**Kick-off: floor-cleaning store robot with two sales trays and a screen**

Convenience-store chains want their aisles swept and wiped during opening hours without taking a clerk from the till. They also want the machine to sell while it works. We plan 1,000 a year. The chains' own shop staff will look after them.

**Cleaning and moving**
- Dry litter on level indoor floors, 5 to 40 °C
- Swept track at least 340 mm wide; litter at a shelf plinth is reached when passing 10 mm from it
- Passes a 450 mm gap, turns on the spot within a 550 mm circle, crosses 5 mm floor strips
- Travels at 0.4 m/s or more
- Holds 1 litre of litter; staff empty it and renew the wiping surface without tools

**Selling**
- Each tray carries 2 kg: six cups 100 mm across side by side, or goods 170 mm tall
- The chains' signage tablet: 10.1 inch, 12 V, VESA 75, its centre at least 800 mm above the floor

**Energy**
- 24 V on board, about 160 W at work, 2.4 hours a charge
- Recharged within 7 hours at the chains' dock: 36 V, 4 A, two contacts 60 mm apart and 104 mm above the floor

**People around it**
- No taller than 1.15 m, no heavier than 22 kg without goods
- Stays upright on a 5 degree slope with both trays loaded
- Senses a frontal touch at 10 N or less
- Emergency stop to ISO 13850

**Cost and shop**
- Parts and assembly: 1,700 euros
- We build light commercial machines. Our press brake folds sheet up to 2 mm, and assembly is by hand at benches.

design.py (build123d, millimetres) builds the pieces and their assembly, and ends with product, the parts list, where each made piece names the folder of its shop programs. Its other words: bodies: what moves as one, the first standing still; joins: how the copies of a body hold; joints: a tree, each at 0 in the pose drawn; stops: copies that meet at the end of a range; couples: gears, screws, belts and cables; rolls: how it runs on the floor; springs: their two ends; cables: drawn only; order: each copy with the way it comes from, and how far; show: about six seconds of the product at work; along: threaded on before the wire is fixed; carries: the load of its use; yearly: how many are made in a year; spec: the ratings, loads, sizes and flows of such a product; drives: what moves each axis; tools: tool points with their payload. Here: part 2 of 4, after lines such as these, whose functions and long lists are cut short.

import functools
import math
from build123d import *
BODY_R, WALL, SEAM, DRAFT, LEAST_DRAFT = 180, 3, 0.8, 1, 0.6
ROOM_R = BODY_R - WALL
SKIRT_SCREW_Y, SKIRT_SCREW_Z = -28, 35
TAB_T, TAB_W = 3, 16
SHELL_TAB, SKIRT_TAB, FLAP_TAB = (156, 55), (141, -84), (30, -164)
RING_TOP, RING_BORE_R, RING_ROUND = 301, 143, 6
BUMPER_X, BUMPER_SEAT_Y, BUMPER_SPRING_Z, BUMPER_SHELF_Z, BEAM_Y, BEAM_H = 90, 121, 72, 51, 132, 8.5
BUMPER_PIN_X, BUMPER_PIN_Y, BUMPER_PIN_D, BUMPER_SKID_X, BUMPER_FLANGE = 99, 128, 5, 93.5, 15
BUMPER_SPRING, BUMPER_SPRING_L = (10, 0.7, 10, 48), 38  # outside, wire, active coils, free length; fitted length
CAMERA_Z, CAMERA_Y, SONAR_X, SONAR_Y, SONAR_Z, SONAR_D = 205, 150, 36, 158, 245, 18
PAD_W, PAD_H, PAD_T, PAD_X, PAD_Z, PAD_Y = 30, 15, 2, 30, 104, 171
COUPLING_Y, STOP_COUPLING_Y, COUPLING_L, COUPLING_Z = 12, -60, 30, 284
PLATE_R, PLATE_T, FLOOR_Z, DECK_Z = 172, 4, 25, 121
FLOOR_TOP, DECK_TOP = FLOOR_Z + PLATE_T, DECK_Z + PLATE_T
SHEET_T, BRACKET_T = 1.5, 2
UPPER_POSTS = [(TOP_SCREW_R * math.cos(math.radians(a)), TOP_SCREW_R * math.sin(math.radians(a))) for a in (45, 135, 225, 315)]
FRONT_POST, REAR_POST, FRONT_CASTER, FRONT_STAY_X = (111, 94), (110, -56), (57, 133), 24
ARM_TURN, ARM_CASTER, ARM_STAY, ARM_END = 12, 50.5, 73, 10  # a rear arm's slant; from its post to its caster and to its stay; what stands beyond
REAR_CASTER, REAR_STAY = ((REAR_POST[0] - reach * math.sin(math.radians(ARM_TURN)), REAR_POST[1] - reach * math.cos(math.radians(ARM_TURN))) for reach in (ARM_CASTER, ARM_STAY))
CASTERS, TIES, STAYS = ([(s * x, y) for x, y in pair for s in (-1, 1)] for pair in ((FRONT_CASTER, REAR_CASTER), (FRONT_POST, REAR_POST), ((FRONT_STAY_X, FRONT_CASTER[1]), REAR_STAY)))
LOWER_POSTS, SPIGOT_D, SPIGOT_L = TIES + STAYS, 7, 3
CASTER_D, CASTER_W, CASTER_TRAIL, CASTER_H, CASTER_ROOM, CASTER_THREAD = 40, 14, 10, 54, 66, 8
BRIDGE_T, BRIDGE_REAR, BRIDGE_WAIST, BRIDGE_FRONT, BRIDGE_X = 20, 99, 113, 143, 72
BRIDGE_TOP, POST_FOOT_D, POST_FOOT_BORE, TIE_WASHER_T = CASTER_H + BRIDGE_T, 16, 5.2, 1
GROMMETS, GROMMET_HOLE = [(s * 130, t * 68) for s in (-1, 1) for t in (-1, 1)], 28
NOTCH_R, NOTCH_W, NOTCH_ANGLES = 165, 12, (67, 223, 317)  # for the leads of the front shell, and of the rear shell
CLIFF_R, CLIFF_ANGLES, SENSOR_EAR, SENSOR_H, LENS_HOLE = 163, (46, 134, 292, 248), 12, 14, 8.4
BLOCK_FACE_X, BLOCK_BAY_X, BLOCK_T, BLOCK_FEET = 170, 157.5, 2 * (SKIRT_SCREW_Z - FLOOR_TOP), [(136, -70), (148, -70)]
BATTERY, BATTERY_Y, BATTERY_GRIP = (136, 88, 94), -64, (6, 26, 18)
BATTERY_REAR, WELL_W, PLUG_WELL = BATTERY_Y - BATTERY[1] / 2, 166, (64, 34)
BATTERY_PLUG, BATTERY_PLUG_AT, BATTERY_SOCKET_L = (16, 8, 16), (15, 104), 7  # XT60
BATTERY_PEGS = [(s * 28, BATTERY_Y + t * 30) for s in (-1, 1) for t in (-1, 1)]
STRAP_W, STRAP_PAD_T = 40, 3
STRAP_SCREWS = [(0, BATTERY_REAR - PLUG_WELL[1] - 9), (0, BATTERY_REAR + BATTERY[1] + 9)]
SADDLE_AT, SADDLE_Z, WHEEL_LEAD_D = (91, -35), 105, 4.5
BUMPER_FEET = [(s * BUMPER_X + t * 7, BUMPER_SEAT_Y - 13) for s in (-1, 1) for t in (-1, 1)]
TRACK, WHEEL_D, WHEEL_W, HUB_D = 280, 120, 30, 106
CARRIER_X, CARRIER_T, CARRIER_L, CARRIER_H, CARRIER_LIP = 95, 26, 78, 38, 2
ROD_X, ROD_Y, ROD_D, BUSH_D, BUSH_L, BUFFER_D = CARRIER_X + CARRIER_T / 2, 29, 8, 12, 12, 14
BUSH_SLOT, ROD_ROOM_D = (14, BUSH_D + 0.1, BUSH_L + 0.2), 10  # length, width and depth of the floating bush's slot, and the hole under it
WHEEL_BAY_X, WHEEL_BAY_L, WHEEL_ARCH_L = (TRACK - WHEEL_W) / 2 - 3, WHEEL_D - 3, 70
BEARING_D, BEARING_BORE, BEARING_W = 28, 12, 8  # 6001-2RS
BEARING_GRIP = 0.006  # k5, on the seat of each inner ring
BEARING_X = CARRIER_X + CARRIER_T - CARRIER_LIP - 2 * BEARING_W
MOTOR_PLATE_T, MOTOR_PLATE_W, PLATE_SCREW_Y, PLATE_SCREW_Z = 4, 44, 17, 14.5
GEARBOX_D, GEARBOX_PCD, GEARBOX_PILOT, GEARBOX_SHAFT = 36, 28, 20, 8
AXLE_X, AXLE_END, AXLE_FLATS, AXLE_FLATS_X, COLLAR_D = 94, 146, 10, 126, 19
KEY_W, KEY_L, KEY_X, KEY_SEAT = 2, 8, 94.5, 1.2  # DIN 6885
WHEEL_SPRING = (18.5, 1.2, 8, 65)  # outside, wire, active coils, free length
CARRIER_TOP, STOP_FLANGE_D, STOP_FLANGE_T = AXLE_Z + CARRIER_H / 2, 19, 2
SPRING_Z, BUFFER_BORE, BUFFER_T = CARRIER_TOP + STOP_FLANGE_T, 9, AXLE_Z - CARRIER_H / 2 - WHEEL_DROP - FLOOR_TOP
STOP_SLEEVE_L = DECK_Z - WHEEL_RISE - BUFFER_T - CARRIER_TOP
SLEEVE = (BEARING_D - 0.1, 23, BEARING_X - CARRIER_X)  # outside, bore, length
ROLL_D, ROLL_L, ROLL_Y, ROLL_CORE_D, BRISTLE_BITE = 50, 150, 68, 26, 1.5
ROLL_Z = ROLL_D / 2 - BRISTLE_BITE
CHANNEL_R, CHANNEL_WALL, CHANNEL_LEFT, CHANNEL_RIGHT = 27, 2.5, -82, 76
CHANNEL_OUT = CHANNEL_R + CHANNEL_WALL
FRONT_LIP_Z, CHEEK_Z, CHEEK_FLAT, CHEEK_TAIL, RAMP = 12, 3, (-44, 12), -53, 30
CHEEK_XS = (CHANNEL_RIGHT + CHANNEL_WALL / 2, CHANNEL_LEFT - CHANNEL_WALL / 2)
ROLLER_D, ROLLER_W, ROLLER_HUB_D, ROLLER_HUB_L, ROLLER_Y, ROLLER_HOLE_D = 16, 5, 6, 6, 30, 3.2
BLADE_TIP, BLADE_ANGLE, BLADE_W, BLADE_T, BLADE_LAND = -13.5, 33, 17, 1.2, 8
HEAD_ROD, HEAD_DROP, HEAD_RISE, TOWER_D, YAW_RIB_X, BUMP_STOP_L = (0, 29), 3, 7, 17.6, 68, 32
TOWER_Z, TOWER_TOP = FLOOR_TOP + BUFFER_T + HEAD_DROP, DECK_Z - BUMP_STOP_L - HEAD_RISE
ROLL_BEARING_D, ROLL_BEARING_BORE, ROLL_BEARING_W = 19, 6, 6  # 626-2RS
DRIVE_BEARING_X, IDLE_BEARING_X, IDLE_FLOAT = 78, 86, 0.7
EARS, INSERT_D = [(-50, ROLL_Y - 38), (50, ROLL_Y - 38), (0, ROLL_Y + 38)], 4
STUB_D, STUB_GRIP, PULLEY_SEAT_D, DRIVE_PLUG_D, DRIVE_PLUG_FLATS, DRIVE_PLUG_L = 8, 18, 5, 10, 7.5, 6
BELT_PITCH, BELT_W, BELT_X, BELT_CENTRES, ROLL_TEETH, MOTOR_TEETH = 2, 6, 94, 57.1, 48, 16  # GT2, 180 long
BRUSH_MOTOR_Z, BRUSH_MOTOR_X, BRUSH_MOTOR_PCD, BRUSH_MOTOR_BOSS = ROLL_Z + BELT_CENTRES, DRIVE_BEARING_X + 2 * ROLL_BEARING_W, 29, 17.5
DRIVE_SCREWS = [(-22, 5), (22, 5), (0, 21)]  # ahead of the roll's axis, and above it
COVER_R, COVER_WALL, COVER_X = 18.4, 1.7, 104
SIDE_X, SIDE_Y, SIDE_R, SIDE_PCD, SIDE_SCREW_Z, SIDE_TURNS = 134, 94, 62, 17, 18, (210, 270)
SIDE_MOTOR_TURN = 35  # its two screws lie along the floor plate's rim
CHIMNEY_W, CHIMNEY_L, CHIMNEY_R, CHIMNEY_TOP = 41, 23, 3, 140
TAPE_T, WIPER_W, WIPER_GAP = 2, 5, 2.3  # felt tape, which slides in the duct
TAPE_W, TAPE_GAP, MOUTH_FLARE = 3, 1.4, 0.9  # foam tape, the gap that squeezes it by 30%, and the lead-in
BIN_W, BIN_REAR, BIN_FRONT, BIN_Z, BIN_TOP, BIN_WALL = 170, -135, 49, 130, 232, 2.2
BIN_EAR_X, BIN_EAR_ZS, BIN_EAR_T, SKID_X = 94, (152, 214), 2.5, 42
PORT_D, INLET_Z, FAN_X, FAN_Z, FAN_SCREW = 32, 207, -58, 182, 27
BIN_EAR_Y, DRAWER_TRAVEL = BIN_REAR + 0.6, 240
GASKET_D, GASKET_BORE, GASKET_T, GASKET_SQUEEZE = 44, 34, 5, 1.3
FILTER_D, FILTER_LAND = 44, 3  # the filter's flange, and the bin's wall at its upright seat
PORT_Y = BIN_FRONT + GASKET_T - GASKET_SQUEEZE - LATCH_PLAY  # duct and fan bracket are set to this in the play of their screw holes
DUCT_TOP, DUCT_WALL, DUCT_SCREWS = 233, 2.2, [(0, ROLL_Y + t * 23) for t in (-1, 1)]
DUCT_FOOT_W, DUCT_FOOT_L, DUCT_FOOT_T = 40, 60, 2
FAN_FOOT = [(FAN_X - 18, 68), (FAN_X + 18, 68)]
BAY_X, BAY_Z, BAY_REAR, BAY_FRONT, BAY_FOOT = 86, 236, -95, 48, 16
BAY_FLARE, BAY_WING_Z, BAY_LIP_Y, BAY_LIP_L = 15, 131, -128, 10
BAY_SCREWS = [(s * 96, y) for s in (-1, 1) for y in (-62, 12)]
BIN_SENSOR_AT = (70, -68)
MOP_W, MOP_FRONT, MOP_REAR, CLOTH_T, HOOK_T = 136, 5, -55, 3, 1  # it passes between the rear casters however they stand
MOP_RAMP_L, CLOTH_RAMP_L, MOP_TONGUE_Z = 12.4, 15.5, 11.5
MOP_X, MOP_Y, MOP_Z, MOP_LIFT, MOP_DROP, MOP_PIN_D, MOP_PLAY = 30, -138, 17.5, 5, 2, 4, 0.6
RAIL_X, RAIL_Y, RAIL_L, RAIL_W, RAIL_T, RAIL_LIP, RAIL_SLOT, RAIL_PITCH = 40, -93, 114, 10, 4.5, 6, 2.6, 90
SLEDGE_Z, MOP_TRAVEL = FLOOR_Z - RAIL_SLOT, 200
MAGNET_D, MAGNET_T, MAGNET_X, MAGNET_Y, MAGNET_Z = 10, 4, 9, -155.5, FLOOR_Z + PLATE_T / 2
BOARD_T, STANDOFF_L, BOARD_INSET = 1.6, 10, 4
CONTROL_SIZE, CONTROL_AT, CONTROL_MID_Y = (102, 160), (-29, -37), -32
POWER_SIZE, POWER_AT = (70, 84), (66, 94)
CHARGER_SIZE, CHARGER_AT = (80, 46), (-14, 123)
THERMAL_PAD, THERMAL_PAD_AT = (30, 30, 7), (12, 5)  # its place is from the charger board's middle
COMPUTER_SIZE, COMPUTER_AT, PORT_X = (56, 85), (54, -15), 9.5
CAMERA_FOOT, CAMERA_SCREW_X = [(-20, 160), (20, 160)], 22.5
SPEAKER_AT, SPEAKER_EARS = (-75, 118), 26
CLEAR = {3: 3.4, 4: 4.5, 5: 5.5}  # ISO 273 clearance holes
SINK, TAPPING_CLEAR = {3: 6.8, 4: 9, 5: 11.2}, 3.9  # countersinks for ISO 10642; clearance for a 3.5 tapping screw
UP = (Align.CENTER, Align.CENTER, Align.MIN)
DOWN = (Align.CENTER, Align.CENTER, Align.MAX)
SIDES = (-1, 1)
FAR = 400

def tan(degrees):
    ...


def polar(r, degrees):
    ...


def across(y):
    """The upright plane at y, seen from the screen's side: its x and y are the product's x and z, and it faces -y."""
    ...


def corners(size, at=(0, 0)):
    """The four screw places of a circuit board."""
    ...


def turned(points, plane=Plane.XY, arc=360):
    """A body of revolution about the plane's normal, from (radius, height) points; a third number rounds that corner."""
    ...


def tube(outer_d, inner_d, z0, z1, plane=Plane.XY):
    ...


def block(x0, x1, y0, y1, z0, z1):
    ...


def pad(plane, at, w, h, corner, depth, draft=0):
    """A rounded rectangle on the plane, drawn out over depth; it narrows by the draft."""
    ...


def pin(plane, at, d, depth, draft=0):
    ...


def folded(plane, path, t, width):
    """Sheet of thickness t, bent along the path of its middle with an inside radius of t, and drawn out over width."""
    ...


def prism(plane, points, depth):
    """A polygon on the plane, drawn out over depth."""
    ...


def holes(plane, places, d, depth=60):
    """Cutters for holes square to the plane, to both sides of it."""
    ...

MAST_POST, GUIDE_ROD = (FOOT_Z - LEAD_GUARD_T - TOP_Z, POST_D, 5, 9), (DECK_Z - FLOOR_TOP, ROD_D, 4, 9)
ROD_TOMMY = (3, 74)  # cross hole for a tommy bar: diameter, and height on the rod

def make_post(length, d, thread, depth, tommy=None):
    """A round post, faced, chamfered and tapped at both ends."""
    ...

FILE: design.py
def make_caster_bridge():
    """Carries both front casters right on their stems, and takes the bumper's blows. Its ends are tied to floor plate and deck, and two stays keep it from twisting."""
    (x, y), end = FRONT_POST, POST_FOOT_D / 2
    half = [(x - end - 2, BRIDGE_REAR), (x - end, y - end - 1), (x + end, y - end - 1), (x + end, y + end + 1), (x - end + 1, BRIDGE_WAIST), (BRIDGE_X, BRIDGE_WAIST), (BRIDGE_X, BRIDGE_FRONT)]
    with BuildPart() as bridge:
        with BuildSketch() as outline:
            with BuildLine():
                Polyline(*half, *[(-x, y) for x, y in half[::-1]], close=True)
            make_face()
            fillet(outline.vertices(), 4)
            for d, places in ((SPIGOT_D, TIES[:2] + STAYS[:2]), (CASTER_THREAD, CASTERS[:2])):
                with Locations(*places):
                    Circle(d / 2, mode=Mode.SUBTRACT)
        extrude(amount=BRIDGE_T, dir=(0, 0, 1))
    return bridge.part


def make_caster_arm():
    """Carries a rear caster between a tied post, at the origin, and a stay, toward -y."""
    with BuildPart() as arm:
        with BuildSketch():
            with Locations((0, -ARM_STAY / 2)):
                Rectangle(BRIDGE_T, ARM_STAY + 2 * ARM_END)
            for d, reach in ((SPIGOT_D, 0), (CASTER_THREAD, ARM_CASTER), (SPIGOT_D, ARM_STAY)):
                with Locations((0, -reach)):
                    Circle(d / 2, mode=Mode.SUBTRACT)
        extrude(amount=BRIDGE_T)
    return arm.part


def make_guide_rod():
    """Its countersunk screws centre it in both plates."""
    return make_post(*GUIDE_ROD, ROD_TOMMY)


def both(x, y):
    return [(side * x, y) for side in SIDES]


WHEEL_RODS = [(ROD_X, -ROD_Y), (ROD_X, ROD_Y), (-ROD_X, ROD_Y), (-ROD_X, -ROD_Y)]
RODS, MASTER_RODS, SECOND_RODS = [*WHEEL_RODS, HEAD_ROD], WHEEL_RODS[::2], WHEEL_RODS[1::2]
CLIFFS, CLIFF_SCREWS = ([polar(r, turn) for turn in CLIFF_ANGLES] for r in (CLIFF_R, CLIFF_R - SENSOR_EAR))
RAIL_SCREWS = [at for end in SIDES for at in both(RAIL_X + RAIL_W / 2, RAIL_Y + end * RAIL_PITCH / 2)]
CONTROL_SCREWS = corners(CONTROL_SIZE) + both(CONTROL_SIZE[0] / 2 - BOARD_INSET, CONTROL_MID_Y)
BAY_STANDOFFS = [(CONTROL_AT[0] + x, CONTROL_AT[1] + y) for x, y in CONTROL_SCREWS] + corners(COMPUTER_SIZE, COMPUTER_AT)
BIN_SENSOR_SCREW = (BIN_SENSOR_AT[0] - SENSOR_EAR, BIN_SENSOR_AT[1])
BLOCK_SCREWS = [at for foot in BLOCK_FEET for at in both(*foot)]
SIDE_BRUSHES = [(SIDE_X, SIDE_Y), (-SIDE_X, SIDE_Y)]
SIDE_SCREWS = [at for dx, dy in (polar(s * SIDE_PCD / 2, SIDE_MOTOR_TURN + 90) for s in SIDES) for at in both(SIDE_X + dx, SIDE_Y + dy)]
SHELL_SCREWS = both(SHELL_TAB[0], -SHELL_TAB[1]) + both(*SHELL_TAB)
SPEAKER_SCREWS = [(SPEAKER_AT[0], SPEAKER_AT[1] + s * SPEAKER_EARS) for s in SIDES]
STANDOFF_D, DECK_STANDOFFS = 4.2, corners(POWER_SIZE, POWER_AT) + corners(CHARGER_SIZE, CHARGER_AT)
FLOOR_THREADS = [(3, CLIFF_SCREWS), (4, RAIL_SCREWS + both(BUMPER_PIN_X, BUMPER_PIN_Y) + both(*SKIRT_TAB))]
DECK_THREADS = [(3, SPEAKER_SCREWS), (4, STRAP_SCREWS + BAY_SCREWS + DUCT_SCREWS + FAN_FOOT + CAMERA_FOOT + SHELL_SCREWS + BUMPER_FEET)]


def wheel_bays(length):
    """They are open to the rim, so that a drive module slides out sideways once the skirt block and its four rod screws are off."""
    with BuildSketch(mode=Mode.PRIVATE) as bays:
        with Locations(*both(WHEEL_BAY_X + 40, 0)):
            RectangleRounded(80, length, 6)
    return bays.sketch


def rim_corners(outline):
    """Where the bays break through a plate's rim."""
    return [corner for corner in outline.vertices() if abs(math.hypot(corner.X, corner.Y) - PLATE_R) < 0.01]


def make_floor_plate():
    head_rear, head_l = ROLL_Y - CHANNEL_OUT - 0.5, 2 * CHANNEL_OUT + 1.5
    with BuildPart() as plate:
        with BuildSketch() as outline:
            Circle(PLATE_R)
            add(wheel_bays(WHEEL_BAY_L), mode=Mode.SUBTRACT)
            with Locations(*[Pos(x, y) * Rot(0, 0, math.degrees(math.atan2(y, x))) * Pos(25, 0) for x, y in both(*REAR_CASTER)]):
                SlotCenterToCenter(50, CASTER_ROOM, mode=Mode.SUBTRACT)
            # The front is open for the two casters, and the rear is notched for the mop flap's tabs and magnets
            with Locations((0, ROLL_Y)):
                Rectangle(2 * FRONT_CASTER[0] + CASTER_ROOM, PLATE_R, align=(Align.CENTER, Align.MIN), mode=Mode.SUBTRACT)
            with Locations((0, MAGNET_Y)):
                RectangleRounded(2 * RAIL_X, 40, 2, align=(Align.CENTER, Align.MAX), mode=Mode.SUBTRACT)
            fillet(rim_corners(outline), 4)
            # Opening for the brush head, its idle bearing, pulley, ears and cheeks. Its rear edge keeps the head square
            with Locations((CHANNEL_LEFT - 5, head_rear)):
                RectangleRounded(BELT_X + 7 - CHANNEL_LEFT, head_l, 2, align=Align.MIN, mode=Mode.SUBTRACT)
            for x, w, l in ((-IDLE_BEARING_X, 30, 27), (COVER_X - 9, 20, 2 * COVER_R + 2)):
                with Locations((x, ROLL_Y)):
                    RectangleRounded(w, l, 2, mode=Mode.SUBTRACT)
            with Locations(*[(x, y + 4) for x, y in EARS[:2]]):
                RectangleRounded(15, 22, 4, mode=Mode.SUBTRACT)
            with Locations(*[(x, ROLL_Y + CHEEK_TAIL - 2) for x in CHEEK_XS]):
                RectangleRounded(CHANNEL_WALL + 5, 40, 2, align=(Align.CENTER, Align.MIN), mode=Mode.SUBTRACT)
            for d, places in (
                    (SPIGOT_D, TIES), (CLEAR[4], BLOCK_SCREWS), (CLEAR[3], SIDE_SCREWS),
                    (8.4, BATTERY_PEGS), (LENS_HOLE, CLIFFS), (7.4, SIDE_BRUSHES), *FLOOR_THREADS):
                with Locations(*places):
                    Circle(d / 2, mode=Mode.SUBTRACT)
        extrude(amount=PLATE_T)
        with Locations(*[Pos(x, y, 0) * Rot(180, 0, 0) for x, y in RODS]):
            CounterSinkHole(CLEAR[4] / 2, SINK[4] / 2, counter_sink_angle=90)
    return plate.part


def make_deck():
    with BuildPart() as deck:
        with BuildSketch() as outline:
            Circle(PLATE_R)
            add(wheel_bays(WHEEL_ARCH_L), mode=Mode.SUBTRACT)
            # The shells' leads drop into open notches as the shells go on
            with Locations(*[Rot(0, 0, turn) * Pos(NOTCH_R + 10, 0) for turn in NOTCH_ANGLES]):
                SlotCenterToCenter(20, NOTCH_W, mode=Mode.SUBTRACT)
            fillet(rim_corners(outline), 4)
            # The battery is unplugged and lifted out here, with room for fingers at its plug and its ends, and leaves by the drawer's opening
            with Locations((0, BATTERY_Y)):
                RectangleRounded(WELL_W, BATTERY[1] + 2, 6, mode=Mode.SUBTRACT)
            with Locations((0, BATTERY_REAR)):
                RectangleRounded(PLUG_WELL[0], 2 * PLUG_WELL[1], 6, mode=Mode.SUBTRACT)
            with Locations((0, ROLL_Y)):
                RectangleRounded(CHIMNEY_W + 3, CHIMNEY_L + 3, 4, mode=Mode.SUBTRACT)
            for d, places in (
                    (GROMMET_HOLE, GROMMETS), (SPIGOT_D, LOWER_POSTS), (CLEAR[5], UPPER_POSTS),
                    (STANDOFF_D, DECK_STANDOFFS), *DECK_THREADS):
                with Locations(*places):
                    Circle(d / 2, mode=Mode.SUBTRACT)
        extrude(amount=PLATE_T)
        with Locations(*[(x, y, PLATE_T) for x, y in RODS]):
            CounterSinkHole(CLEAR[4] / 2, SINK[4] / 2, counter_sink_angle=90)
    return deck.part


def make_skirt_block():
    """Reaches round the wheel to the side skirt's screw. Turned over, it serves the left side."""
    (heel_x, heel_y), corner = BLOCK_FEET[0], (BLOCK_BAY_X, -WHEEL_D / 2 - 1.5)
    with BuildPart() as anchor:
        with BuildSketch() as outline:
            Circle(ROOM_R - 1.5)
            with Locations((heel_x - 7, heel_y - 9)):
                Rectangle(BLOCK_FACE_X - heel_x + 7, SKIRT_SCREW_Y - heel_y + 16, align=Align.MIN, mode=Mode.INTERSECT)
            with Locations(corner):
                Rectangle(100, 100, align=(Align.MAX, Align.MIN), mode=Mode.SUBTRACT)
            fillet(outline.vertices(), 3)
        extrude(amount=BLOCK_T, dir=(0, 0, 1))
        add(holes(Plane.YZ.offset(BLOCK_FACE_X), [(SKIRT_SCREW_Y, BLOCK_T / 2)], 3) + holes(Plane.XY, BLOCK_FEET, 4), mode=Mode.SUBTRACT)
    return anchor.part


def make_battery_strap():
    """Bridges the deck's opening, under the bin, and holds the battery down on its pegs."""
    with BuildPart() as strap:
        with BuildSketch():
            with Locations((0, BATTERY_Y - PLUG_WELL[1] / 2)):
                RectangleRounded(STRAP_W, BATTERY[1] + PLUG_WELL[1] + 32, 6)
            with Locations(*STRAP_SCREWS):
                Circle(CLEAR[4] / 2, mode=Mode.SUBTRACT)
        extrude(amount=BRACKET_T)
    return strap.part


def make_battery_pad():
    with BuildPart() as cushion:
        with BuildSketch():
            RectangleRounded(STRAP_W - 4, BATTERY[1] - 10, 3)
        extrude(amount=STRAP_PAD_T)
    return cushion.part


def make_bin_bay():
    """Guides the bin, and is the shelf for the control board and the computer."""
    t = SHEET_T
    leg, foot_z, top_z, knee = BAY_X + t / 2, DECK_TOP + t / 2, BAY_Z + t / 2, BAY_REAR - 4
    with BuildPart() as bay:
        add(folded(across(BAY_FRONT), [(-leg - BAY_FOOT, foot_z), (-leg, foot_z), (-leg, top_z), (leg, top_z), (leg, foot_z), (leg + BAY_FOOT, foot_z)], t, BAY_FRONT - BAY_REAR))
        # Two wings and a lip flare its mouth; the long roof holds the drawer level until it is three quarters out
        for side in SIDES:
            add(folded(Plane.XY.offset(BAY_WING_Z), [(side * leg, 0), (side * leg, knee), (side * (leg + BAY_FLARE), knee - BAY_FLARE / tan(RAMP))], t, BIN_TOP - BAY_WING_Z))
        add(folded(Plane.YZ.offset(4 - BAY_X), [(0, top_z), (BAY_LIP_Y, top_z), (BAY_LIP_Y - BAY_LIP_L, top_z + BAY_LIP_L * tan(RAMP))], t, 2 * BAY_X - 8))
        add(holes(Plane.XY.offset(DECK_TOP), BAY_SCREWS, CLEAR[4], 6), mode=Mode.SUBTRACT)
        add(holes(Plane.XY.offset(BAY_Z), BAY_STANDOFFS + [BIN_SENSOR_SCREW], STANDOFF_D, 6), mode=Mode.SUBTRACT)
        add(holes(Plane.XY.offset(BAY_Z), [BIN_SENSOR_AT], LENS_HOLE, 6), mode=Mode.SUBTRACT)
    return bay.part


def angle(face_y, foot_y, z, top, x0, x1):
    """An angle of bracket sheet: it stands at height z, its foot ends at foot_y, and its outer face lies at face_y."""
    y, t = face_y + math.copysign(BRACKET_T / 2, foot_y - face_y), BRACKET_T
    return folded(Plane.YZ.offset(x0), [(foot_y, z + t / 2), (y, z + t / 2), (y, top)], t, x1 - x0)


FLAG_SCREW = 9.5


def make_bumper_bracket():
    """Hangs under the deck, centred on x = 0: the seat of a bumper spring, a window for the flag and a shelf for the switch."""
    t = BRACKET_T
    web_y, foot_z, shelf_z = BUMPER_SEAT_Y - t / 2, DECK_Z - t / 2, BUMPER_SHELF_Z - t / 2
    with BuildPart() as bracket:
        add(folded(Plane.YZ.offset(-13.5), [(BUMPER_SEAT_Y - 20, foot_z), (web_y, foot_z), (web_y, shelf_z), (BEAM_Y + 6, shelf_z)], t, 27))
        add(holes(Plane.XY.offset(foot_z), [(x - BUMPER_X, y) for x, y in BUMPER_FEET[2:]], CLEAR[4], 6), mode=Mode.SUBTRACT)
        add(holes(across(web_y), [(0, BUMPER_SPRING_Z)], STANDOFF_D, 6) + holes(Plane.XY.offset(shelf_z), both(FLAG_SCREW, BEAM_Y), CLEAR[3], 6), mode=Mode.SUBTRACT)
        add(pad(across(BUMPER_SEAT_Y), (0, BUMPER_SHELF_Z + BEAM_H), 6, 8, 1, t), mode=Mode.SUBTRACT)
    return bracket.part


def make_camera_bracket():
    with BuildPart() as bracket:
        add(angle(CAMERA_Y - BRACKET_T, CAMERA_FOOT[0][1] + 7, DECK_TOP, CAMERA_Z + 10, -29, 29))
        add(holes(Plane.XY.offset(DECK_TOP), CAMERA_FOOT, CLEAR[4], 6), mode=Mode.SUBTRACT)
        add(holes(across(CAMERA_Y), both(CAMERA_SCREW_X, CAMERA_Z), CLEAR[3], 6) + holes(across(CAMERA_Y), [(0, CAMERA_Z - 2)], 14, 6), mode=Mode.SUBTRACT)
    return bracket.part


def make_fan_bracket():
    with BuildPart() as bracket:
        add(angle(PORT_Y, FAN_FOOT[0][1] + 8, DECK_TOP, FAN_Z + FAN_SCREW + 7, FAN_X - 26, FAN_X + 26))
        add(holes(Plane.XY.offset(DECK_TOP), FAN_FOOT, CLEAR[4], 6), mode=Mode.SUBTRACT)
        add(holes(across(PORT_Y), [(FAN_X, FAN_Z + s * FAN_SCREW) for s in SIDES], CLEAR[3], 6), mode=Mode.SUBTRACT)
        # Six spokes keep fingers from the impeller while the drawer is out
        with BuildSketch(across(PORT_Y).shift_origin((FAN_X, PORT_Y, FAN_Z))) as grille:
            Circle(PORT_D / 2)
            for turn in (0, 60, 120):
                Rectangle(PORT_D + 2, 2, rotation=turn, mode=Mode.SUBTRACT)
            fillet(grille.vertices(), 1)
        extrude(amount=-BRACKET_T, mode=Mode.SUBTRACT)
    return bracket.part


def make_charging_pad():
    with BuildPart() as contact:
        with BuildSketch():
            RectangleRounded(PAD_W, PAD_H, 2)
            Circle(1.5, mode=Mode.SUBTRACT)
        extrude(amount=PAD_T)
    return contact.part


def make_board(size, screws):
    with BuildPart() as board:
        with BuildSketch():
            Rectangle(*size)
            with Locations(*screws):
                Circle(1.6, mode=Mode.SUBTRACT)
        extrude(amount=BOARD_T)
    return board.part


def make_control_board():
    return make_board(CONTROL_SIZE, CONTROL_SCREWS)


def make_power_board():
    return make_board(POWER_SIZE, corners(POWER_SIZE))


def make_charger_board():
    return make_board(CHARGER_SIZE, corners(CHARGER_SIZE))


# ======== Drive module, with its round pieces along z, which is the axle

PLATE_SCREWS = [(s * PLATE_SCREW_Z, t * PLATE_SCREW_Y) for s in SIDES for t in SIDES]
GEARBOX_SCREWS = [(GEARBOX_PCD / 2 * math.cos(math.radians(a)), GEARBOX_PCD / 2 * math.sin(math.radians(a))) for a in (0, 90, 180, 270)]
LIP_D, PLATE_THREAD_L, CHAMFER = 24, 8, 0.5


def make_wheel_carrier():
    """The inboard face is z = 0; the guide rods run along x. Two pressed bushes guide it on one rod; the third floats in a slot and only keeps it from turning, so the rods' pitch may stray by 1 mm."""
    seat, r = CARRIER_T - CARRIER_LIP, BEARING_D / 2
    with BuildPart() as carrier:
        Box(CARRIER_H, CARRIER_L, CARRIER_T, align=UP)
        add(turned([(0, 0), (r + CHAMFER, 0), (r, CHAMFER), (r, seat), (LIP_D / 2, seat), (LIP_D / 2, CARRIER_T), (0, CARRIER_T)]), mode=Mode.SUBTRACT)
        master, second = (Plane((-CARRIER_H / 2, side * ROD_Y, CARRIER_T / 2), x_dir=(0, 1, 0), z_dir=(1, 0, 0)) for side in SIDES)
        seat_r, (length, width, depth) = BUSH_D / 2, BUSH_SLOT
        add(turned([(0, 0), (seat_r + CHAMFER, 0), (seat_r, CHAMFER), (seat_r, CARRIER_H - CHAMFER), (seat_r + CHAMFER, CARRIER_H), (0, CARRIER_H)], master), mode=Mode.SUBTRACT)
        add([pad(second, (0, 0), length, width, width / 2, depth), pin(second, (0, 0), ROD_ROOM_D, CARRIER_H)], mode=Mode.SUBTRACT)
        add(pad(second, (0, 0), length + 2 * CHAMFER, width + 2 * CHAMFER, (width + 2 * CHAMFER) / 2, CHAMFER, 45), mode=Mode.SUBTRACT)
        add(holes(Plane.XY, PLATE_SCREWS, 3, 2 * PLATE_THREAD_L), mode=Mode.SUBTRACT)
    return carrier.part


def make_motor_plate():
    with BuildPart() as plate:
        with BuildSketch():
            RectangleRounded(CARRIER_H + 2, MOTOR_PLATE_W + 2, 4)
            Circle(GEARBOX_PILOT / 2 + 0.1, mode=Mode.SUBTRACT)
            with Locations(*PLATE_SCREWS):
                Circle(CLEAR[3] / 2, mode=Mode.SUBTRACT)
        extrude(amount=MOTOR_PLATE_T)
        with Locations(*[(x, y, MOTOR_PLATE_T) for x, y in GEARBOX_SCREWS]):
            CounterSinkHole(CLEAR[3] / 2, SINK[3] / 2, counter_sink_angle=90)
    return plate.part


def make_bearing_sleeve():
    return tube(*SLEEVE[:2], 0, SLEEVE[2])


AXLE_BORE_L, AXLE_THREAD_L, AXLE_RELIEF, KEYWAY_R = 15, 12, 0.03, GEARBOX_SHAFT / 2 + 1


def axle_outline():
    """(radius, z) from the wheel's end to the collar's end. The bearings slip over the relieved part, and are pressed only on their own seat."""
    length, shoulder, r = AXLE_END - AXLE_X, BEARING_X - AXLE_X, (BEARING_BORE + BEARING_GRIP) / 2
    slip, seat_end = (BEARING_BORE - AXLE_RELIEF) / 2, shoulder + 2 * BEARING_W
    return [(slip - CHAMFER, length), (slip, length - CHAMFER), (slip, seat_end + 0.5), (r, seat_end), (r, shoulder), (8, shoulder), (8, shoulder - 0.5), (COLLAR_D / 2, shoulder - 1), (COLLAR_D / 2, 0)]


def make_axle():
    length, flats = AXLE_END - AXLE_X, AXLE_FLATS_X - AXLE_X
    with BuildPart() as axle:
        add(turned([(0, 0), (0, length), *axle_outline()]))
        add([tube(GEARBOX_SHAFT, 0, 0, AXLE_BORE_L), tube(5, 0, length - AXLE_THREAD_L, length)], mode=Mode.SUBTRACT)
        for side in SIDES:
            add(block(side * AXLE_FLATS / 2, side * 10, -10, 10, flats, length), mode=Mode.SUBTRACT)
        add(block(0, KEYWAY_R, -KEY_W / 2, KEY_W / 2, 0, BEARING_X - AXLE_X), mode=Mode.SUBTRACT)
    return axle.part


HUB_IN, HUB_OUT = BEARING_X + 2 * BEARING_W - TRACK / 2, AXLE_END + 0.3 - TRACK / 2


@functools.cache
def make_wheel_hub():
    """The wheel's middle plane is z = 0. The boss bears on the inner ring and runs inside the carrier's lip as a labyrinth."""
    r, w = HUB_D / 2, WHEEL_W / 2
    with BuildPart() as hub:
        add(turned([(0, HUB_IN), (8.2, HUB_IN), (8.2, HUB_IN + 0.6), (9.2, HUB_IN + 0.6), (9.6, -1.5, 1), (r - 3.2, -1.5, 1), (r - 2.9, -w), (r - 0.4, -w), (r, 0), (r - 0.4, w), (r - 2.9, w), (r - 3.2, 1.5, 1), (9.4, 1.5, 1), (9.2, HUB_OUT), (0, HUB_OUT)]))
        ribs = [pad(Plane.XY.offset(way * 1.5), ((r + 6) / 2, 0), r - 10, 2, 0, way * height, DRAFT) for way, height in ((-1, 10), (1, 4))]
        with PolarLocations(0, 8):
            add(ribs)
        # The bore with its two flats is tightest in the middle plane, where the two core pins meet
        for way in (1, -1):
            bore = pin(Plane.XY, (0, 0), BEARING_BORE + 0.05, way * 30, -LEAST_DRAFT)
            add(bore & pad(Plane.XY, (0, 0), AXLE_FLATS + 0.05, 20, 0, way * 30, -LEAST_DRAFT), mode=Mode.SUBTRACT)
        add(bore & tube(20, 0, HUB_IN, AXLE_FLATS_X + 0.5 - TRACK / 2), mode=Mode.SUBTRACT)
    return hub.part


def make_tyre():
    r, w, grooves = WHEEL_D / 2, WHEEL_W / 2, 24
    with BuildPart() as tyre:
        add(turned([(HUB_D / 2 - 0.4, -w), (r - 1.5, -w), (r - 0.2, -w + 2), (r, 0), (r - 0.2, w - 2), (r - 1.5, w), (HUB_D / 2 - 0.4, w), (HUB_D / 2, 0)]))
        for way in SIDES:
            groove = pad(Plane.XY.offset(way * 2), (r, 0), 4, 2.5, 0, way * w, -DRAFT)
            with PolarLocations(0, grooves, start_angle=way * 90 / grooves):
                add(groove, mode=Mode.SUBTRACT)
    return tyre.part


def make_wheel_spring():
    """Presses with 13 N as fitted and 8 N at full droop, so that the casters carry most of the weight and the tyre still grips in a dip."""
    d, wire, *_ = WHEEL_SPRING
    return tube(d, d - 2 * wire, 0, DECK_Z - SPRING_Z)


def make_bumper_spring():
    """Presses with 3 N as fitted and 7 N on the buffers."""
    d, wire, *_ = BUMPER_SPRING
    return tube(d, d - 2 * wire, 0, BUMPER_SPRING_L)


def make_buffer():
    return tube(BUFFER_D, BUFFER_BORE, 0, BUFFER_T)


def make_stop_sleeve():
    """Stands inside a wheel spring, which bears on its flange, and props the deck on the wheel through a buffer. The flange shuts the bush in."""
    bore, r, flange = BUFFER_BORE / 2, BUFFER_D / 2, STOP_FLANGE_D / 2
    return turned([(bore, 0), (flange, 0), (flange, STOP_FLANGE_T), (r, STOP_FLANGE_T), (r, STOP_SLEEVE_L - CHAMFER), (r - CHAMFER, STOP_SLEEVE_L), (bore, STOP_SLEEVE_L)])


def make_bump_stop():
    return tube(BUFFER_D, BUFFER_BORE, 0, BUMP_STOP_L)


# ======== Cleaning parts

ROLL_PLANE = Plane((0, ROLL_Y, ROLL_Z), x_dir=(0, 1, 0), z_dir=(1, 0, 0))
EYE_R, THROAT_R = ROLL_BEARING_D / 2 + CHANNEL_WALL, 7
IDLE_SEAT = (IDLE_FLOAT - IDLE_BEARING_X, -IDLE_BEARING_X - ROLL_BEARING_W - IDLE_FLOAT)


def drafted(x0, x1, way, draft=DRAFT):
    """The room between two faces across the roll, which lean in away from its axis: upward or, with way -1, downward."""
    return pad(Plane.XY.offset(ROLL_Z), ((x0 + x1) / 2, ROLL_Y), x1 - x0, 120, 0, way * 40, draft)


def half_round(r, x0, x1, way):
    """Half of a cylinder about the roll's axis, with drafted ends."""
    return tube(2 * r, 0, x0 - 1, x1 + 1, ROLL_PLANE) & drafted(x0, x1, way)


def chimney(inset, top=CHIMNEY_TOP):
    return pad(Plane.XY.offset(top), (0, ROLL_Y), CHIMNEY_W - 2 * inset, CHIMNEY_L - 2 * inset, CHIMNEY_R - inset, ROLL_Z + 10 - top, -0.8)


def idle_seat(end_x):
    return [tube(2 * THROAT_R, 0, -FAR, 0, ROLL_PLANE), tube(ROLL_BEARING_D + 0.1, 0, end_x, IDLE_SEAT[0], ROLL_PLANE)]


def drive_seat():
    r, lip = ROLL_BEARING_D / 2, DRIVE_BEARING_X - 0.1
    return turned([(0, CHANNEL_RIGHT - 1), (THROAT_R, CHANNEL_RIGHT - 1), (THROAT_R, lip), (r, lip), (r, BRUSH_MOTOR_X - CHAMFER), (r + CHAMFER, BRUSH_MOTOR_X), (0, BRUSH_MOTOR_X)], ROLL_PLANE)


@functools.cache
def make_brush_housing(reamed=True):
    """Upper half of the brush head, which floats on one rod and rests on the guard's rollers. The idle bearing's seat is open at its end, so that the roll slides off its drive."""
    parting, face, rear = Plane.XY.offset(ROLL_Z), ROLL_PLANE.offset(BRUSH_MOTOR_X), ROLL_Y - CHANNEL_OUT
    with BuildPart() as housing:
        add([half_round(CHANNEL_OUT, CHANNEL_LEFT - CHANNEL_WALL, CHANNEL_RIGHT + CHANNEL_WALL, 1), half_round(EYE_R, IDLE_SEAT[1] - 2, CHANNEL_LEFT, 1), chimney(0)])
        # Boss for the two drive bearings, and three for the motor's plate
        add(pin(face, (0, 0), 2 * EYE_R, CHANNEL_RIGHT - BRUSH_MOTOR_X, -DRAFT) & (drafted(0, FAR, 1) + drafted(CHANNEL_RIGHT, FAR, -1)))
        for at in DRIVE_SCREWS:
            add(pin(face, at, 7, CHANNEL_RIGHT + 1 - BRUSH_MOTOR_X, -DRAFT))
            add(pin(face, at, 2.9, -11, LEAST_DRAFT), mode=Mode.SUBTRACT)
        # Tower for the guide bushes, tied to the chimney by two webs, and two ribs that run on the floor plate's edge
        add(pin(Plane.XY.offset(TOWER_Z), HEAD_ROD, TOWER_D, TOWER_TOP - TOWER_Z, LEAST_DRAFT))
        for side in SIDES:
            add(pad(parting, (side * 6, HEAD_ROD[1] + 16), 2.6, 28, 0, TOWER_TOP - ROLL_Z - 2, LEAST_DRAFT) - block(-FAR, FAR, 0, rear - 0.1, 0, TOWER_Z))
            add(pad(parting, (side * YAW_RIB_X, rear + 4), 2.2, 8.2, 0, 12, LEAST_DRAFT))
        if reamed:
            add(pin(Plane.XY.offset(TOWER_Z), HEAD_ROD, BUSH_D, TOWER_TOP - TOWER_Z), mode=Mode.SUBTRACT)
        else:
            add(pin(Plane.XY.offset(TOWER_TOP), HEAD_ROD, BUSH_D - 0.8, TOWER_Z - TOWER_TOP, LEAST_DRAFT), mode=Mode.SUBTRACT)
        # Bosses for the inserts of the guard's thumb screws
        for x, y in EARS:
            add([pin(parting, (x, y), 9, 8, DRAFT), pad(parting, (x, y - math.copysign(8, y - ROLL_Y)), 2.4, 12, 0, 7, DRAFT)])
            add(pin(parting, (x, y), INSERT_D, 8), mode=Mode.SUBTRACT)
        add([half_round(CHANNEL_R, CHANNEL_LEFT, CHANNEL_RIGHT, 1), chimney(2.2), drive_seat(), *idle_seat(-FAR)], mode=Mode.SUBTRACT)
    return housing.part

def on_blade(along, above=0):
    """A point of the blade's section, from its tip on the floor: how far it lies ahead of the roll's axis, and above it."""
    point = Vector(-along, above).rotate(Axis.Z, -BLADE_ANGLE)
    return BLADE_TIP + point.X, point.Y - ROLL_Z


BLADE_SECTION = [on_blade(0), on_blade(BLADE_W), on_blade(BLADE_W, -BLADE_T), on_blade(BLADE_T / tan(BLADE_ANGLE), -BLADE_T)]
BLADE_ENDS = (CHANNEL_LEFT + 0.6, CHANNEL_RIGHT - 0.6)


def make_brush_blade():
    """Carries the channel's rear wall on down to the floor, like a dustpan's lip, and seals the mouth behind. It lies along z."""
    return prism(Plane.XY.offset(BLADE_ENDS[0]), BLADE_SECTION, BLADE_ENDS[1] - BLADE_ENDS[0])


def guard_walls():
    """Section of the guard between its cheeks: a front wall that ends high enough for litter, and a rear wall with the blade's land."""
    foot, heel, lip = on_blade(BLADE_W - BLADE_LAND), on_blade(BLADE_W), FRONT_LIP_Z - ROLL_Z
    with BuildSketch(ROLL_PLANE.offset(-FAR / 2), mode=Mode.PRIVATE) as walls:
        Circle(CHANNEL_OUT)
        with BuildLine():
            Polyline((0, 0), foot, heel, (heel[0] - 0.4, -6), close=True)
        make_face()
        with BuildLine():
            Polyline(on_blade(BLADE_W - BLADE_LAND, 5), foot, on_blade(2 * BLADE_W), (-50, -50), (50, -50), (50, lip), (0, lip), close=True)
        make_face(mode=Mode.SUBTRACT)
        Circle(CHANNEL_R)
    return walls.sketch


@functools.cache
def make_brush_guard(drilled=True):
    """Lower half of the brush head; it holds the idle bearing with end float, and covers the pulley. Its two cheeks carry the rollers. They run clear of the floor and of the side brushes' tufts, and their ramps lift the head over strips."""
    (heel, toe), out, left, right, low = CHEEK_FLAT, CHANNEL_OUT + 0.1, CHANNEL_LEFT - CHANNEL_WALL, CHANNEL_RIGHT + CHANNEL_WALL, CHEEK_Z - ROLL_Z
    cheek = [(CHEEK_TAIL, 0), (CHEEK_TAIL + 0.3, low + (heel - CHEEK_TAIL) * tan(RAMP)), (heel, low), (toe, low), (out - 0.3, low + (out - toe) * tan(RAMP)), (out, 0)]
    with BuildPart() as guard:
        add(prism(ROLL_PLANE.offset(left), cheek, right - left) & drafted(left, right, -1))
        add(drafted(CHANNEL_LEFT, CHANNEL_RIGHT, -1, -DRAFT) - extrude(guard_walls(), amount=FAR, dir=(1, 0, 0), mode=Mode.PRIVATE), mode=Mode.SUBTRACT)
        add([half_round(EYE_R, IDLE_SEAT[1] - 2, CHANNEL_LEFT, -1), half_round(COVER_R, CHANNEL_RIGHT + 1, COVER_X, -1)])
        for x, y in EARS:
            add(pad(Plane.XY.offset(ROLL_Z), (x, y - math.copysign(2.5, y - ROLL_Y)), 12, 17, 5, -TAB_T))
        add([half_round(CHANNEL_R, CHANNEL_LEFT, CHANNEL_RIGHT, -1), half_round(COVER_R - COVER_WALL, right - 0.5, COVER_X - COVER_WALL, -1), tube(2 * EYE_R + 1, 0, 0, right + 1, ROLL_PLANE)], mode=Mode.SUBTRACT)
        add(idle_seat(IDLE_SEAT[1]) + holes(Plane.XY.offset(ROLL_Z), EARS, CLEAR[3], 8), mode=Mode.SUBTRACT)
        # A rib brings each cheek back to a full wall at its roller's screw
        for x in CHEEK_XS:
            add(pad(Plane.XY.offset(ROLL_Z), (x, ROLLER_Y), CHANNEL_WALL + 2 * (ROLL_Z - ROLLER_D / 2 - ROLLER_HUB_D / 2) * tan(LEAST_DRAFT), ROLLER_HUB_D + 2, 0, low, LEAST_DRAFT))
            if drilled:
                add(holes(Plane.YZ.offset(x), [(ROLLER_Y, ROLLER_D / 2)], ROLLER_HOLE_D, 6), mode=Mode.SUBTRACT)
    return guard.part


def stub_outline(driven):
    """(radius, z) from the outer end inward; z = 0 lies on the end of the roll."""
    journal, collar = (ROLL_BEARING_BORE + BEARING_GRIP) / 2, DRIVE_PLUG_D / 2
    if driven:
        shoulder, pulley, seat = DRIVE_BEARING_X - ROLL_L / 2, BELT_X - 1 - ROLL_L / 2, PULLEY_SEAT_D / 2 + 0.02
        return [(seat - 0.4, pulley + BELT_W + 2), (seat, pulley + BELT_W + 1.6), (seat, pulley), (journal, pulley - 0.8), (journal, shoulder),
                (collar, shoulder), (collar, 1 - DRIVE_PLUG_L), (collar - 1, -DRIVE_PLUG_L)]
    shoulder, shank = IDLE_BEARING_X - ROLL_L / 2, STUB_D / 2 - 0.02
    end = shoulder + ROLL_BEARING_W + 1
    return [(journal - 0.4, end), (journal, end - 0.4), (journal, shoulder), (collar, shoulder), (collar, 0), (shank, 0), (shank, 0.6 - STUB_GRIP), (shank - 0.5, -STUB_GRIP)]


def make_stub(driven):
    outline = stub_outline(driven)
    with BuildPart() as stub:
        add(turned([(0, outline[0][1]), *outline, (0, outline[-1][1])]))
        for side in SIDES if driven else ():
            add(block(side * DRIVE_PLUG_FLATS / 2, side * DRIVE_PLUG_D, -DRIVE_PLUG_D, DRIVE_PLUG_D, -DRIVE_PLUG_L, 0.3), mode=Mode.SUBTRACT)
    return stub.part


def make_drive_stub():
    """Stays in the head with its two bearings and the pulley; the roll plugs onto its two flats."""
    return make_stub(True)


def make_idle_stub():
    """Pulls out of the roll by hand, with its bearing."""
    return make_stub(False)


def make_brush_motor_bracket():
    """A flat plate that carries the motor and shuts the drive bearings in. The roll's axis is the origin; its slots let the motor rise to tension the belt."""
    with BuildPart() as bracket:
        with BuildSketch():
            RectangleRounded(2 * CHANNEL_R, BELT_CENTRES + 18, 4, align=(Align.CENTER, Align.MIN))
            Circle(EYE_R + 1)
            Circle(THROAT_R, mode=Mode.SUBTRACT)
            with Locations(*DRIVE_SCREWS):
                Circle(TAPPING_CLEAR / 2, mode=Mode.SUBTRACT)
            for x, d in ((0, BRUSH_MOTOR_BOSS + 0.4), (-BRUSH_MOTOR_PCD / 2, CLEAR[4]), (BRUSH_MOTOR_PCD / 2, CLEAR[4])):
                with Locations((x, BELT_CENTRES - 1)):
                    SlotCenterToCenter(5, d, rotation=90, mode=Mode.SUBTRACT)
        extrude(amount=BRACKET_T)
    return bracket.part


def duct_body(inset):
    """The riser from the deck to the bin's inlet, inset from the outside. Its face toward the bin is upright."""
    grow = 2 * (WIPER_GAP + DUCT_WALL - inset)
    body = pad(Plane.XY.offset(DECK_TOP), (0, ROLL_Y - (0 if inset else 2)), CHIMNEY_W + grow, CHIMNEY_L + grow + (0 if inset else 4), CHIMNEY_R + WIPER_GAP if inset else 6, DUCT_TOP - DECK_TOP - inset, LEAST_DRAFT)
    return body if inset else body & block(-FAR, FAR, PORT_Y, FAR, 0, FAR)


def duct_room():
    """Its flared mouth leads over the chimney's seal."""
    flare = 2 * (WIPER_GAP + 0.8)
    return duct_body(DUCT_WALL) + pad(Plane.XY.offset(DECK_TOP), (0, ROLL_Y), CHIMNEY_W + flare, CHIMNEY_L + flare, CHIMNEY_R + flare / 2, 2.5, 25)


def make_duct():
    """One screw of its foot lies under the bin, and holds it upright against the gasket."""
    top, heel = DECK_TOP + DUCT_FOOT_T, ROLL_Y - DUCT_FOOT_L / 2
    with BuildPart() as duct:
        add(duct_body(0))
        add(pad(Plane.XY.offset(DECK_TOP), (0, ROLL_Y), DUCT_FOOT_W, DUCT_FOOT_L, 4, DUCT_FOOT_T))
        add(prism(Plane.YZ.offset(-DUCT_FOOT_W / 2), [(PORT_Y, top), (heel, top), (heel, top - (PORT_Y - heel) * tan(LEAST_DRAFT))], DUCT_FOOT_W), mode=Mode.SUBTRACT)
        add([duct_room(), pin(across(PORT_Y), (0, INLET_Z), PORT_D, -6)] + holes(Plane.XY.offset(DECK_TOP), DUCT_SCREWS, CLEAR[4], 8), mode=Mode.SUBTRACT)
    return duct.part


def make_port_gasket():
    return tube(GASKET_D, GASKET_BORE, 0, GASKET_T)


BIN_Y, BIN_L = (BIN_FRONT + BIN_REAR) / 2, BIN_FRONT - BIN_REAR


def bin_room(grow=0):
    room = pad(Plane.XY.offset(BIN_TOP), (0, BIN_Y), BIN_W - 2 * (BIN_WALL - grow), BIN_L - 2 * (BIN_WALL - grow), 4 + grow, BIN_Z + BIN_WALL - grow - BIN_TOP, LEAST_DRAFT)
    return room.fillet(1.2, room.faces().sort_by(Axis.Z)[0].edges())


@functools.cache
def make_bin(drilled=True):
    """Holds 2.9 litres. Its front is upright for the gaskets; two ears take the door's screws; the skids' noses ride up over the battery's opening."""
    with BuildPart() as tub:
        add(pad(Plane.XY.offset(BIN_TOP), (0, BIN_Y + 1), BIN_W, BIN_L + 2, 6, BIN_Z - BIN_TOP, LEAST_DRAFT))
        split(bisect_by=across(BIN_FRONT))
        for side in SIDES:
            add(pad(Plane.XY.offset(BIN_Z), (side * SKID_X, BIN_Y), 2, BIN_L - 20, 1, DECK_TOP - BIN_Z, DRAFT))
            add(pad(Plane.XY.offset(BIN_TOP), (side * (BIN_EAR_X - 4), BIN_EAR_Y + BIN_EAR_T / 2 + 1), 22, BIN_EAR_T + 2, 0, BIN_EAR_ZS[0] - 8 - BIN_TOP, LEAST_DRAFT))
        with BuildSketch(Plane.YZ):
            with BuildLine():
                Polyline((BIN_FRONT - 30, DECK_TOP), (BIN_FRONT, DECK_TOP), (BIN_FRONT, BIN_Z - 0.1), close=True)
            make_face()
        extrude(amount=BIN_W, both=True, mode=Mode.SUBTRACT)
        add(bin_room(), mode=Mode.SUBTRACT)
        # Upright seat for the filter's gasket
        add(pad(across(BIN_FRONT - 1), (FAN_X, FAN_Z), FILTER_D, FILTER_D, 0, FILTER_LAND - 1))
        # The flared mouth leads the lid's seal in
        rim = 2 * (BIN_WALL - MOUTH_FLARE)
        add(pad(Plane.XY.offset(BIN_TOP), (0, BIN_Y), BIN_W - rim, BIN_L - rim, 4 + MOUTH_FLARE, -2, RAMP), mode=Mode.SUBTRACT)
        add(holes(across(BIN_FRONT), [(0, INLET_Z), (FAN_X, FAN_Z)], PORT_D, 10), mode=Mode.SUBTRACT)
        if drilled:
            add(holes(across(BIN_REAR), [(side * BIN_EAR_X, z) for side in SIDES for z in BIN_EAR_ZS], TAPPING_CLEAR, 12), mode=Mode.SUBTRACT)
    return tub.part


LIP_W, LIP_L, LIP_R, LIP_H = BIN_W - 2 * (BIN_WALL + TAPE_GAP), BIN_L - 2 * (BIN_WALL + TAPE_GAP), 4 - TAPE_GAP, 7


def make_bin_lid():
    """Its lip carries a foam seal, which also holds it in the bin's mouth; a thumb lifts it by the tab."""
    with BuildPart() as lid:
        add([pad(Plane.XY, (0, 0), BIN_W, BIN_L, 6, BIN_WALL), pad(Plane.XY, (52, BIN_L / 2), 30, 20, 5, BIN_WALL)])
        add(pad(Plane.XY, (0, 0), LIP_W, LIP_L, LIP_R, -LIP_H, LEAST_DRAFT))
        add(pad(Plane.XY, (0, 0), LIP_W - 3.6, LIP_L - 3.6, 1, -LIP_H, -DRAFT), mode=Mode.SUBTRACT)
    return lid.part


MOP_PLATE_Z = CLOTH_T + HOOK_T + SHEET_T / 2


def mop_layer(z, t, ramp_l):
    """One layer of the mop, with its middle at height z, turned up at both ends to ride over strips and mats."""
    grow, (dy, dz) = (MOP_PLATE_Z - z) * tan(RAMP / 2), polar(ramp_l, RAMP)
    front, rear = MOP_FRONT + grow, MOP_REAR - grow
    with BuildPart() as layer:
        add(folded(Plane.YZ.offset(-MOP_W / 2), [(front + dy, z + dz), (front, z), (rear, z), (rear - dy, z + dz)], t, MOP_W))
        fillet(layer.edges().filter_by(GeomType.LINE).sort_by(SortBy.LENGTH)[:4], 5)
    return layer.part


def make_mop_plate():
    """A long tongue hinges it on the bracket, so that the whole pad lifts 7 mm or more. Its nose then meets the floor plate; as it drops, its ears' tails meet the bracket."""
    t, tail, nose = SHEET_T, 19, 10
    ear_x, ear_top, rise = MOP_X - t / 2, SLEDGE_Z - tail * tan(MOP_DROP), MOP_TONGUE_Z - MOP_PLATE_Z
    with BuildPart() as plate:
        add(mop_layer(MOP_PLATE_Z, t, MOP_RAMP_L))
        add(folded(Plane.YZ.offset(5 - MOP_X), [(MOP_REAR - rise / 2 / tan(RAMP), MOP_PLATE_Z + rise / 2), (MOP_REAR - rise / tan(RAMP), MOP_TONGUE_Z), (MOP_Y, MOP_TONGUE_Z)], t, 2 * MOP_X - 10))
        add(folded(across(MOP_Y + nose), [(-ear_x, ear_top), (-ear_x, MOP_TONGUE_Z), (ear_x, MOP_TONGUE_Z), (ear_x, ear_top)], t, tail + nose))
        add(holes(Plane.YZ, [(MOP_Y, MOP_Z)], MOP_PIN_D + 0.3, 2 * MOP_X + 2), mode=Mode.SUBTRACT)
    return plate.part


def make_mop_cloth():
    return mop_layer(CLOTH_T / 2, CLOTH_T, CLOTH_RAMP_L)


def make_mop_bracket():
    """The sledge of the mop's drawer: its tapered nose finds the rails, its ears carry the mop and its forked tail the flap."""
    t = BRACKET_T
    ear_x, z, ear_l = MOP_X - SHEET_T - MOP_PLAY - t / 2, SLEDGE_Z + t / 2, 14
    edge, waist, nose_y, tail_y = RAIL_X - 0.5, ear_x - 2 * t, RAIL_Y + RAIL_L / 2 - 4, FLAP_TAB[1] - 6
    half = [(edge - 15, nose_y), (edge, nose_y - 25), (edge, MOP_Y + 14), (waist, MOP_Y + 14), (waist, MOP_Y - 12), (edge - 2, MOP_Y - 12), (edge - 2, tail_y), (2 * MAGNET_X, tail_y), (2 * MAGNET_X, MAGNET_Y + 1)]
    with BuildPart() as bracket:
        with BuildSketch(Plane.XY.offset(SLEDGE_Z)) as outline:
            with BuildLine():
                Polyline(*half, *[(-x, y) for x, y in half[::-1]], close=True)
            make_face()
            fillet(outline.vertices(), 2)
        extrude(amount=t, dir=(0, 0, 1))
        add(folded(across(MOP_Y + ear_l / 2), [(-ear_x, MOP_Z - 4.5), (-ear_x, z), (ear_x, z), (ear_x, MOP_Z - 4.5)], t, ear_l))
        add(holes(Plane.YZ, [(MOP_Y, MOP_Z)], MOP_PIN_D + 0.3, 2 * MOP_X) + holes(Plane.XY.offset(z), both(*FLAP_TAB), 4, 6), mode=Mode.SUBTRACT)
    return bracket.part


RAIL_SECTION = [(0, 0), (RAIL_W, 0), (RAIL_W, -RAIL_T), (-RAIL_LIP, -RAIL_T), (-RAIL_LIP, -RAIL_SLOT), (0, -RAIL_SLOT)]


def make_mop_rail():
    """Lies along y under the floor plate, with its guiding face at x = 0. Its mitred ends lead the bracket in."""
    with BuildPart() as rail:
        add(prism(across(RAIL_L), RAIL_SECTION, 2 * RAIL_L))
        for end in SIDES:
            split(bisect_by=Plane((0, end * RAIL_L / 2, 0), z_dir=(tan(RAMP), -end, 0)))
        add(holes(Plane.XY, [(RAIL_W / 2, end * RAIL_PITCH / 2) for end in SIDES], CLEAR[4]), mode=Mode.SUBTRACT)
    return rail.part


MOP_PIN_GRIP, CLIP_GROOVE_D, CLIP_GROOVE_W, MOP_PIN_TAIL, MOP_PIN_HEAD = SHEET_T + BRACKET_T + 2 * MOP_PLAY, 3.2, 0.65, 2, (7, 1.5)


def make_mop_pin():
    """z = 0 under the head; the groove takes a DIN 6799 clip."""
    r, groove, end = MOP_PIN_D / 2, -MOP_PIN_GRIP, -MOP_PIN_GRIP - MOP_PIN_TAIL
    return turned([(0, MOP_PIN_HEAD[1]), (MOP_PIN_HEAD[0] / 2, MOP_PIN_HEAD[1]), (MOP_PIN_HEAD[0] / 2, 0), (r, 0), (r, groove), (CLIP_GROOVE_D / 2, groove), (CLIP_GROOVE_D / 2, groove - CLIP_GROOVE_W), (r, groove - CLIP_GROOVE_W), (r, end + 0.3), (r - 0.3, end), (0, end)])



def make_button_screw(d, length):
    """ISO 7380"""
    head = {3: 5.7, 4: 7.6, 5: 9.5}[d] / 2
    with BuildPart() as screw:
        add(turned([(0, -length), (d / 2, -length), (d / 2, 0), (head, 0), (head, 0.08 * d), (0.86 * head, 0.25 * d), (0.4 * head, 0.55 * d), (0, 0.55 * d)]))
        extrude(hexagon(0.6 * d, 0.2 * d), amount=d, mode=Mode.SUBTRACT)
    return screw.part


def make_cap_screw(d, length):
    """ISO 4762"""
    head = {3: 5.5, 4: 7, 5: 8.5}[d] / 2
    with BuildPart() as screw:
        add(turned([(0, -length), (d / 2, -length), (d / 2, 0), (head, 0), (head, d), (0, d)]))
        extrude(hexagon(0.8 * d, 0.45 * d), amount=d, mode=Mode.SUBTRACT)
    return screw.part


def make_sunk_screw(d, length):
    """ISO 10642"""
    with BuildPart() as screw:
        add(turned([(0, -length), (d / 2, -length), (d / 2, -0.62 * d), (1.12 * d, 0), (0, 0)]))
        extrude(hexagon(0.6 * d, -0.44 * d), amount=d, mode=Mode.SUBTRACT)
    return screw.part


def make_tapping_screw(d, length):
    return turned([(0, -length), (0.1 * d, -length), (d / 2, 0.8 * d - length), (d / 2, 0), (0.95 * d, 0), (0.95 * d, 0.45 * d), (0.63 * d, 0.83 * d), (0, 0.83 * d)])


def make_thumb_screw(length):
    """DIN 464 M3, without its knurl"""
    return turned([(0, -length), (1.5, -length), (1.5, 0), (3, 0), (3, 5), (6, 5), (6, 7.5), (0, 7.5)])


def hexagon(flats, z=0):
    with BuildSketch(Plane.XY.offset(z)) as outline:
        RegularPolygon(flats / 2, 6, major_radius=False)
    return outline.sketch


def make_nut(d, flats, height):
    with BuildPart() as nut:
        extrude(hexagon(flats), amount=height)
        Hole(d / 2)
    return nut.part


def make_e_clip():
    """DIN 6799 3.2"""
    with BuildPart() as clip:
        add(tube(7, CLIP_GROOVE_D, 0, 0.6))
        add(block(0, 4, -1.3, 1.3, 0, 0.6), mode=Mode.SUBTRACT)
    return clip.part


SHOULDER_L, SHOULDER_THREAD_L = 4, 5


def make_shoulder_screw():
    """z = 0 where the shoulder bears."""
    r, top = BUMPER_PIN_D / 2, SHOULDER_L + 4
    with BuildPart() as screw:
        add(turned([(0, -SHOULDER_THREAD_L), (2, -SHOULDER_THREAD_L), (2, 0), (r, 0), (r, SHOULDER_L), (4.5, SHOULDER_L), (4.5, top), (0, top)]))
        extrude(hexagon(2.5, top - 2.5), amount=3, mode=Mode.SUBTRACT)
    return screw.part


def make_lock_nut():
    """ISO 10511 M3"""
    with BuildPart() as nut:
        add([make_nut(3, 5.5, 2.4), turned([(1.5, 2.4), (2.6, 2.4), (2.2, 4), (1.5, 4)])])
    return nut.part


def make_clinch_stud(length):
    """M3; the ribs under its flush head bite into the sheet."""
    return turned([(0, 0), (1.55, 0), (1.55, PAD_T), (1.5, PAD_T), (1.5, length), (0, length)])


TERMINAL_T, TERMINAL_L = 0.8, 14


def make_ring_terminal():
    """Its barrel lies along x."""
    with BuildPart() as terminal:
        add([pad(Plane.XY, (3, 0), 12, 6, 3, TERMINAL_T), pin(Plane.YZ.offset(6), (0, 2), 4, TERMINAL_L - 6)])
        Hole(1.6)
    return terminal.part


def make_flag_terminal():
    """In its sleeve, on a switch's tab, which comes down to z = -5; the lead leaves sideways, along y."""
    with BuildPart() as terminal:
        add([block(-2.2, 2.2, -4, 4, -7, -0.5), pin(across(13), (0, -4.5), 4.2, 10)])
        add(block(-0.38, 0.38, -2.4, 2.4, -5.2, 0), mode=Mode.SUBTRACT)
    return terminal.part


def make_battery_plug():
    """XT60; its nose, from z = 0 down, grips in the pack's socket."""
    (w, h, length), grip = BATTERY_PLUG, 0.04
    with BuildPart() as plug:
        add([pad(Plane.XY, (0, 0), w, h, 1.5, length), pad(Plane.XY, (0, 0), w - 2 + grip, h - 2 + grip, 1.5, -BATTERY_SOCKET_L)])
    return plug.part


def make_lead_coupling():
    """A keyed plug and socket in line along y, in a holder whose sticky face is z = 0."""
    axis_z = COUPLING_Z - RING_TOP
    with BuildPart() as coupling:
        add([pad(Plane.XY, (0, 0), 14, 14, 1, -2), block(-1.5, 1.5, -4, 4, axis_z, 0), pin(across(COUPLING_L / 2), (0, axis_z), 9, COUPLING_L)])
    return coupling.part


def make_saddle():
    """Its sticky face is z = 0; the lead runs through its eye along y."""
    eye_z = SADDLE_Z - DECK_Z
    with BuildPart() as saddle:
        add([pad(Plane.XY, (0, 0), 12, 12, 1, -2), block(-1.5, 1.5, -2.5, 2.5, eye_z, 0), pin(across(2.5), (0, eye_z), WHEEL_LEAD_D + 3, 5)])
        add(holes(Plane.XZ, [(0, eye_z)], WHEEL_LEAD_D), mode=Mode.SUBTRACT)
    return saddle.part


def make_tape(w, l, corner, width):
    """Wound once round a spigot of that size, from z = 0 down."""
    with BuildPart() as tape:
        with BuildSketch():
            RectangleRounded(w + 2 * TAPE_T, l + 2 * TAPE_T, corner + TAPE_T)
            RectangleRounded(w, l, corner, mode=Mode.SUBTRACT)
        extrude(amount=-width)
    return tape.part


def make_thermal_pad():
    """Squeezed under the charger's converter, it leads the heat into the deck."""
    with BuildPart() as cushion:
        Box(*THERMAL_PAD, align=UP)
    return cushion.part


def make_grommet(hole_d, wall, bore):
    """Its tapered lower lip is pushed through the hole."""
    return turned([(bore / 2, -2), (hole_d / 2 - 0.3, -2), (hole_d / 2 + hole_d / 16, 0), (hole_d / 2, 0), (hole_d / 2, wall), (hole_d / 2 + 2, wall), (hole_d / 2 + 2, wall + 2), (bore / 2, wall + 2)])


def make_motor_case(steps, boss, shaft_d, screws, thread_l, thread=3):
    """A motor behind its face, z = 0: steps of (diameter, length), a pilot boss (diameter, height) and tapped holes."""
    with BuildPart() as case:
        z = 0
        for d, length in steps:
            with Locations((0, 0, z)):
                Cylinder(d / 2, length, align=DOWN)
            z -= length
        Cylinder(boss[0] / 2, boss[1], align=UP)
        add([tube(shaft_d + 0.06, 0, -12, boss[1])] + holes(Plane.XY, screws, thread, 2 * thread_l), mode=Mode.SUBTRACT)
    return case.part
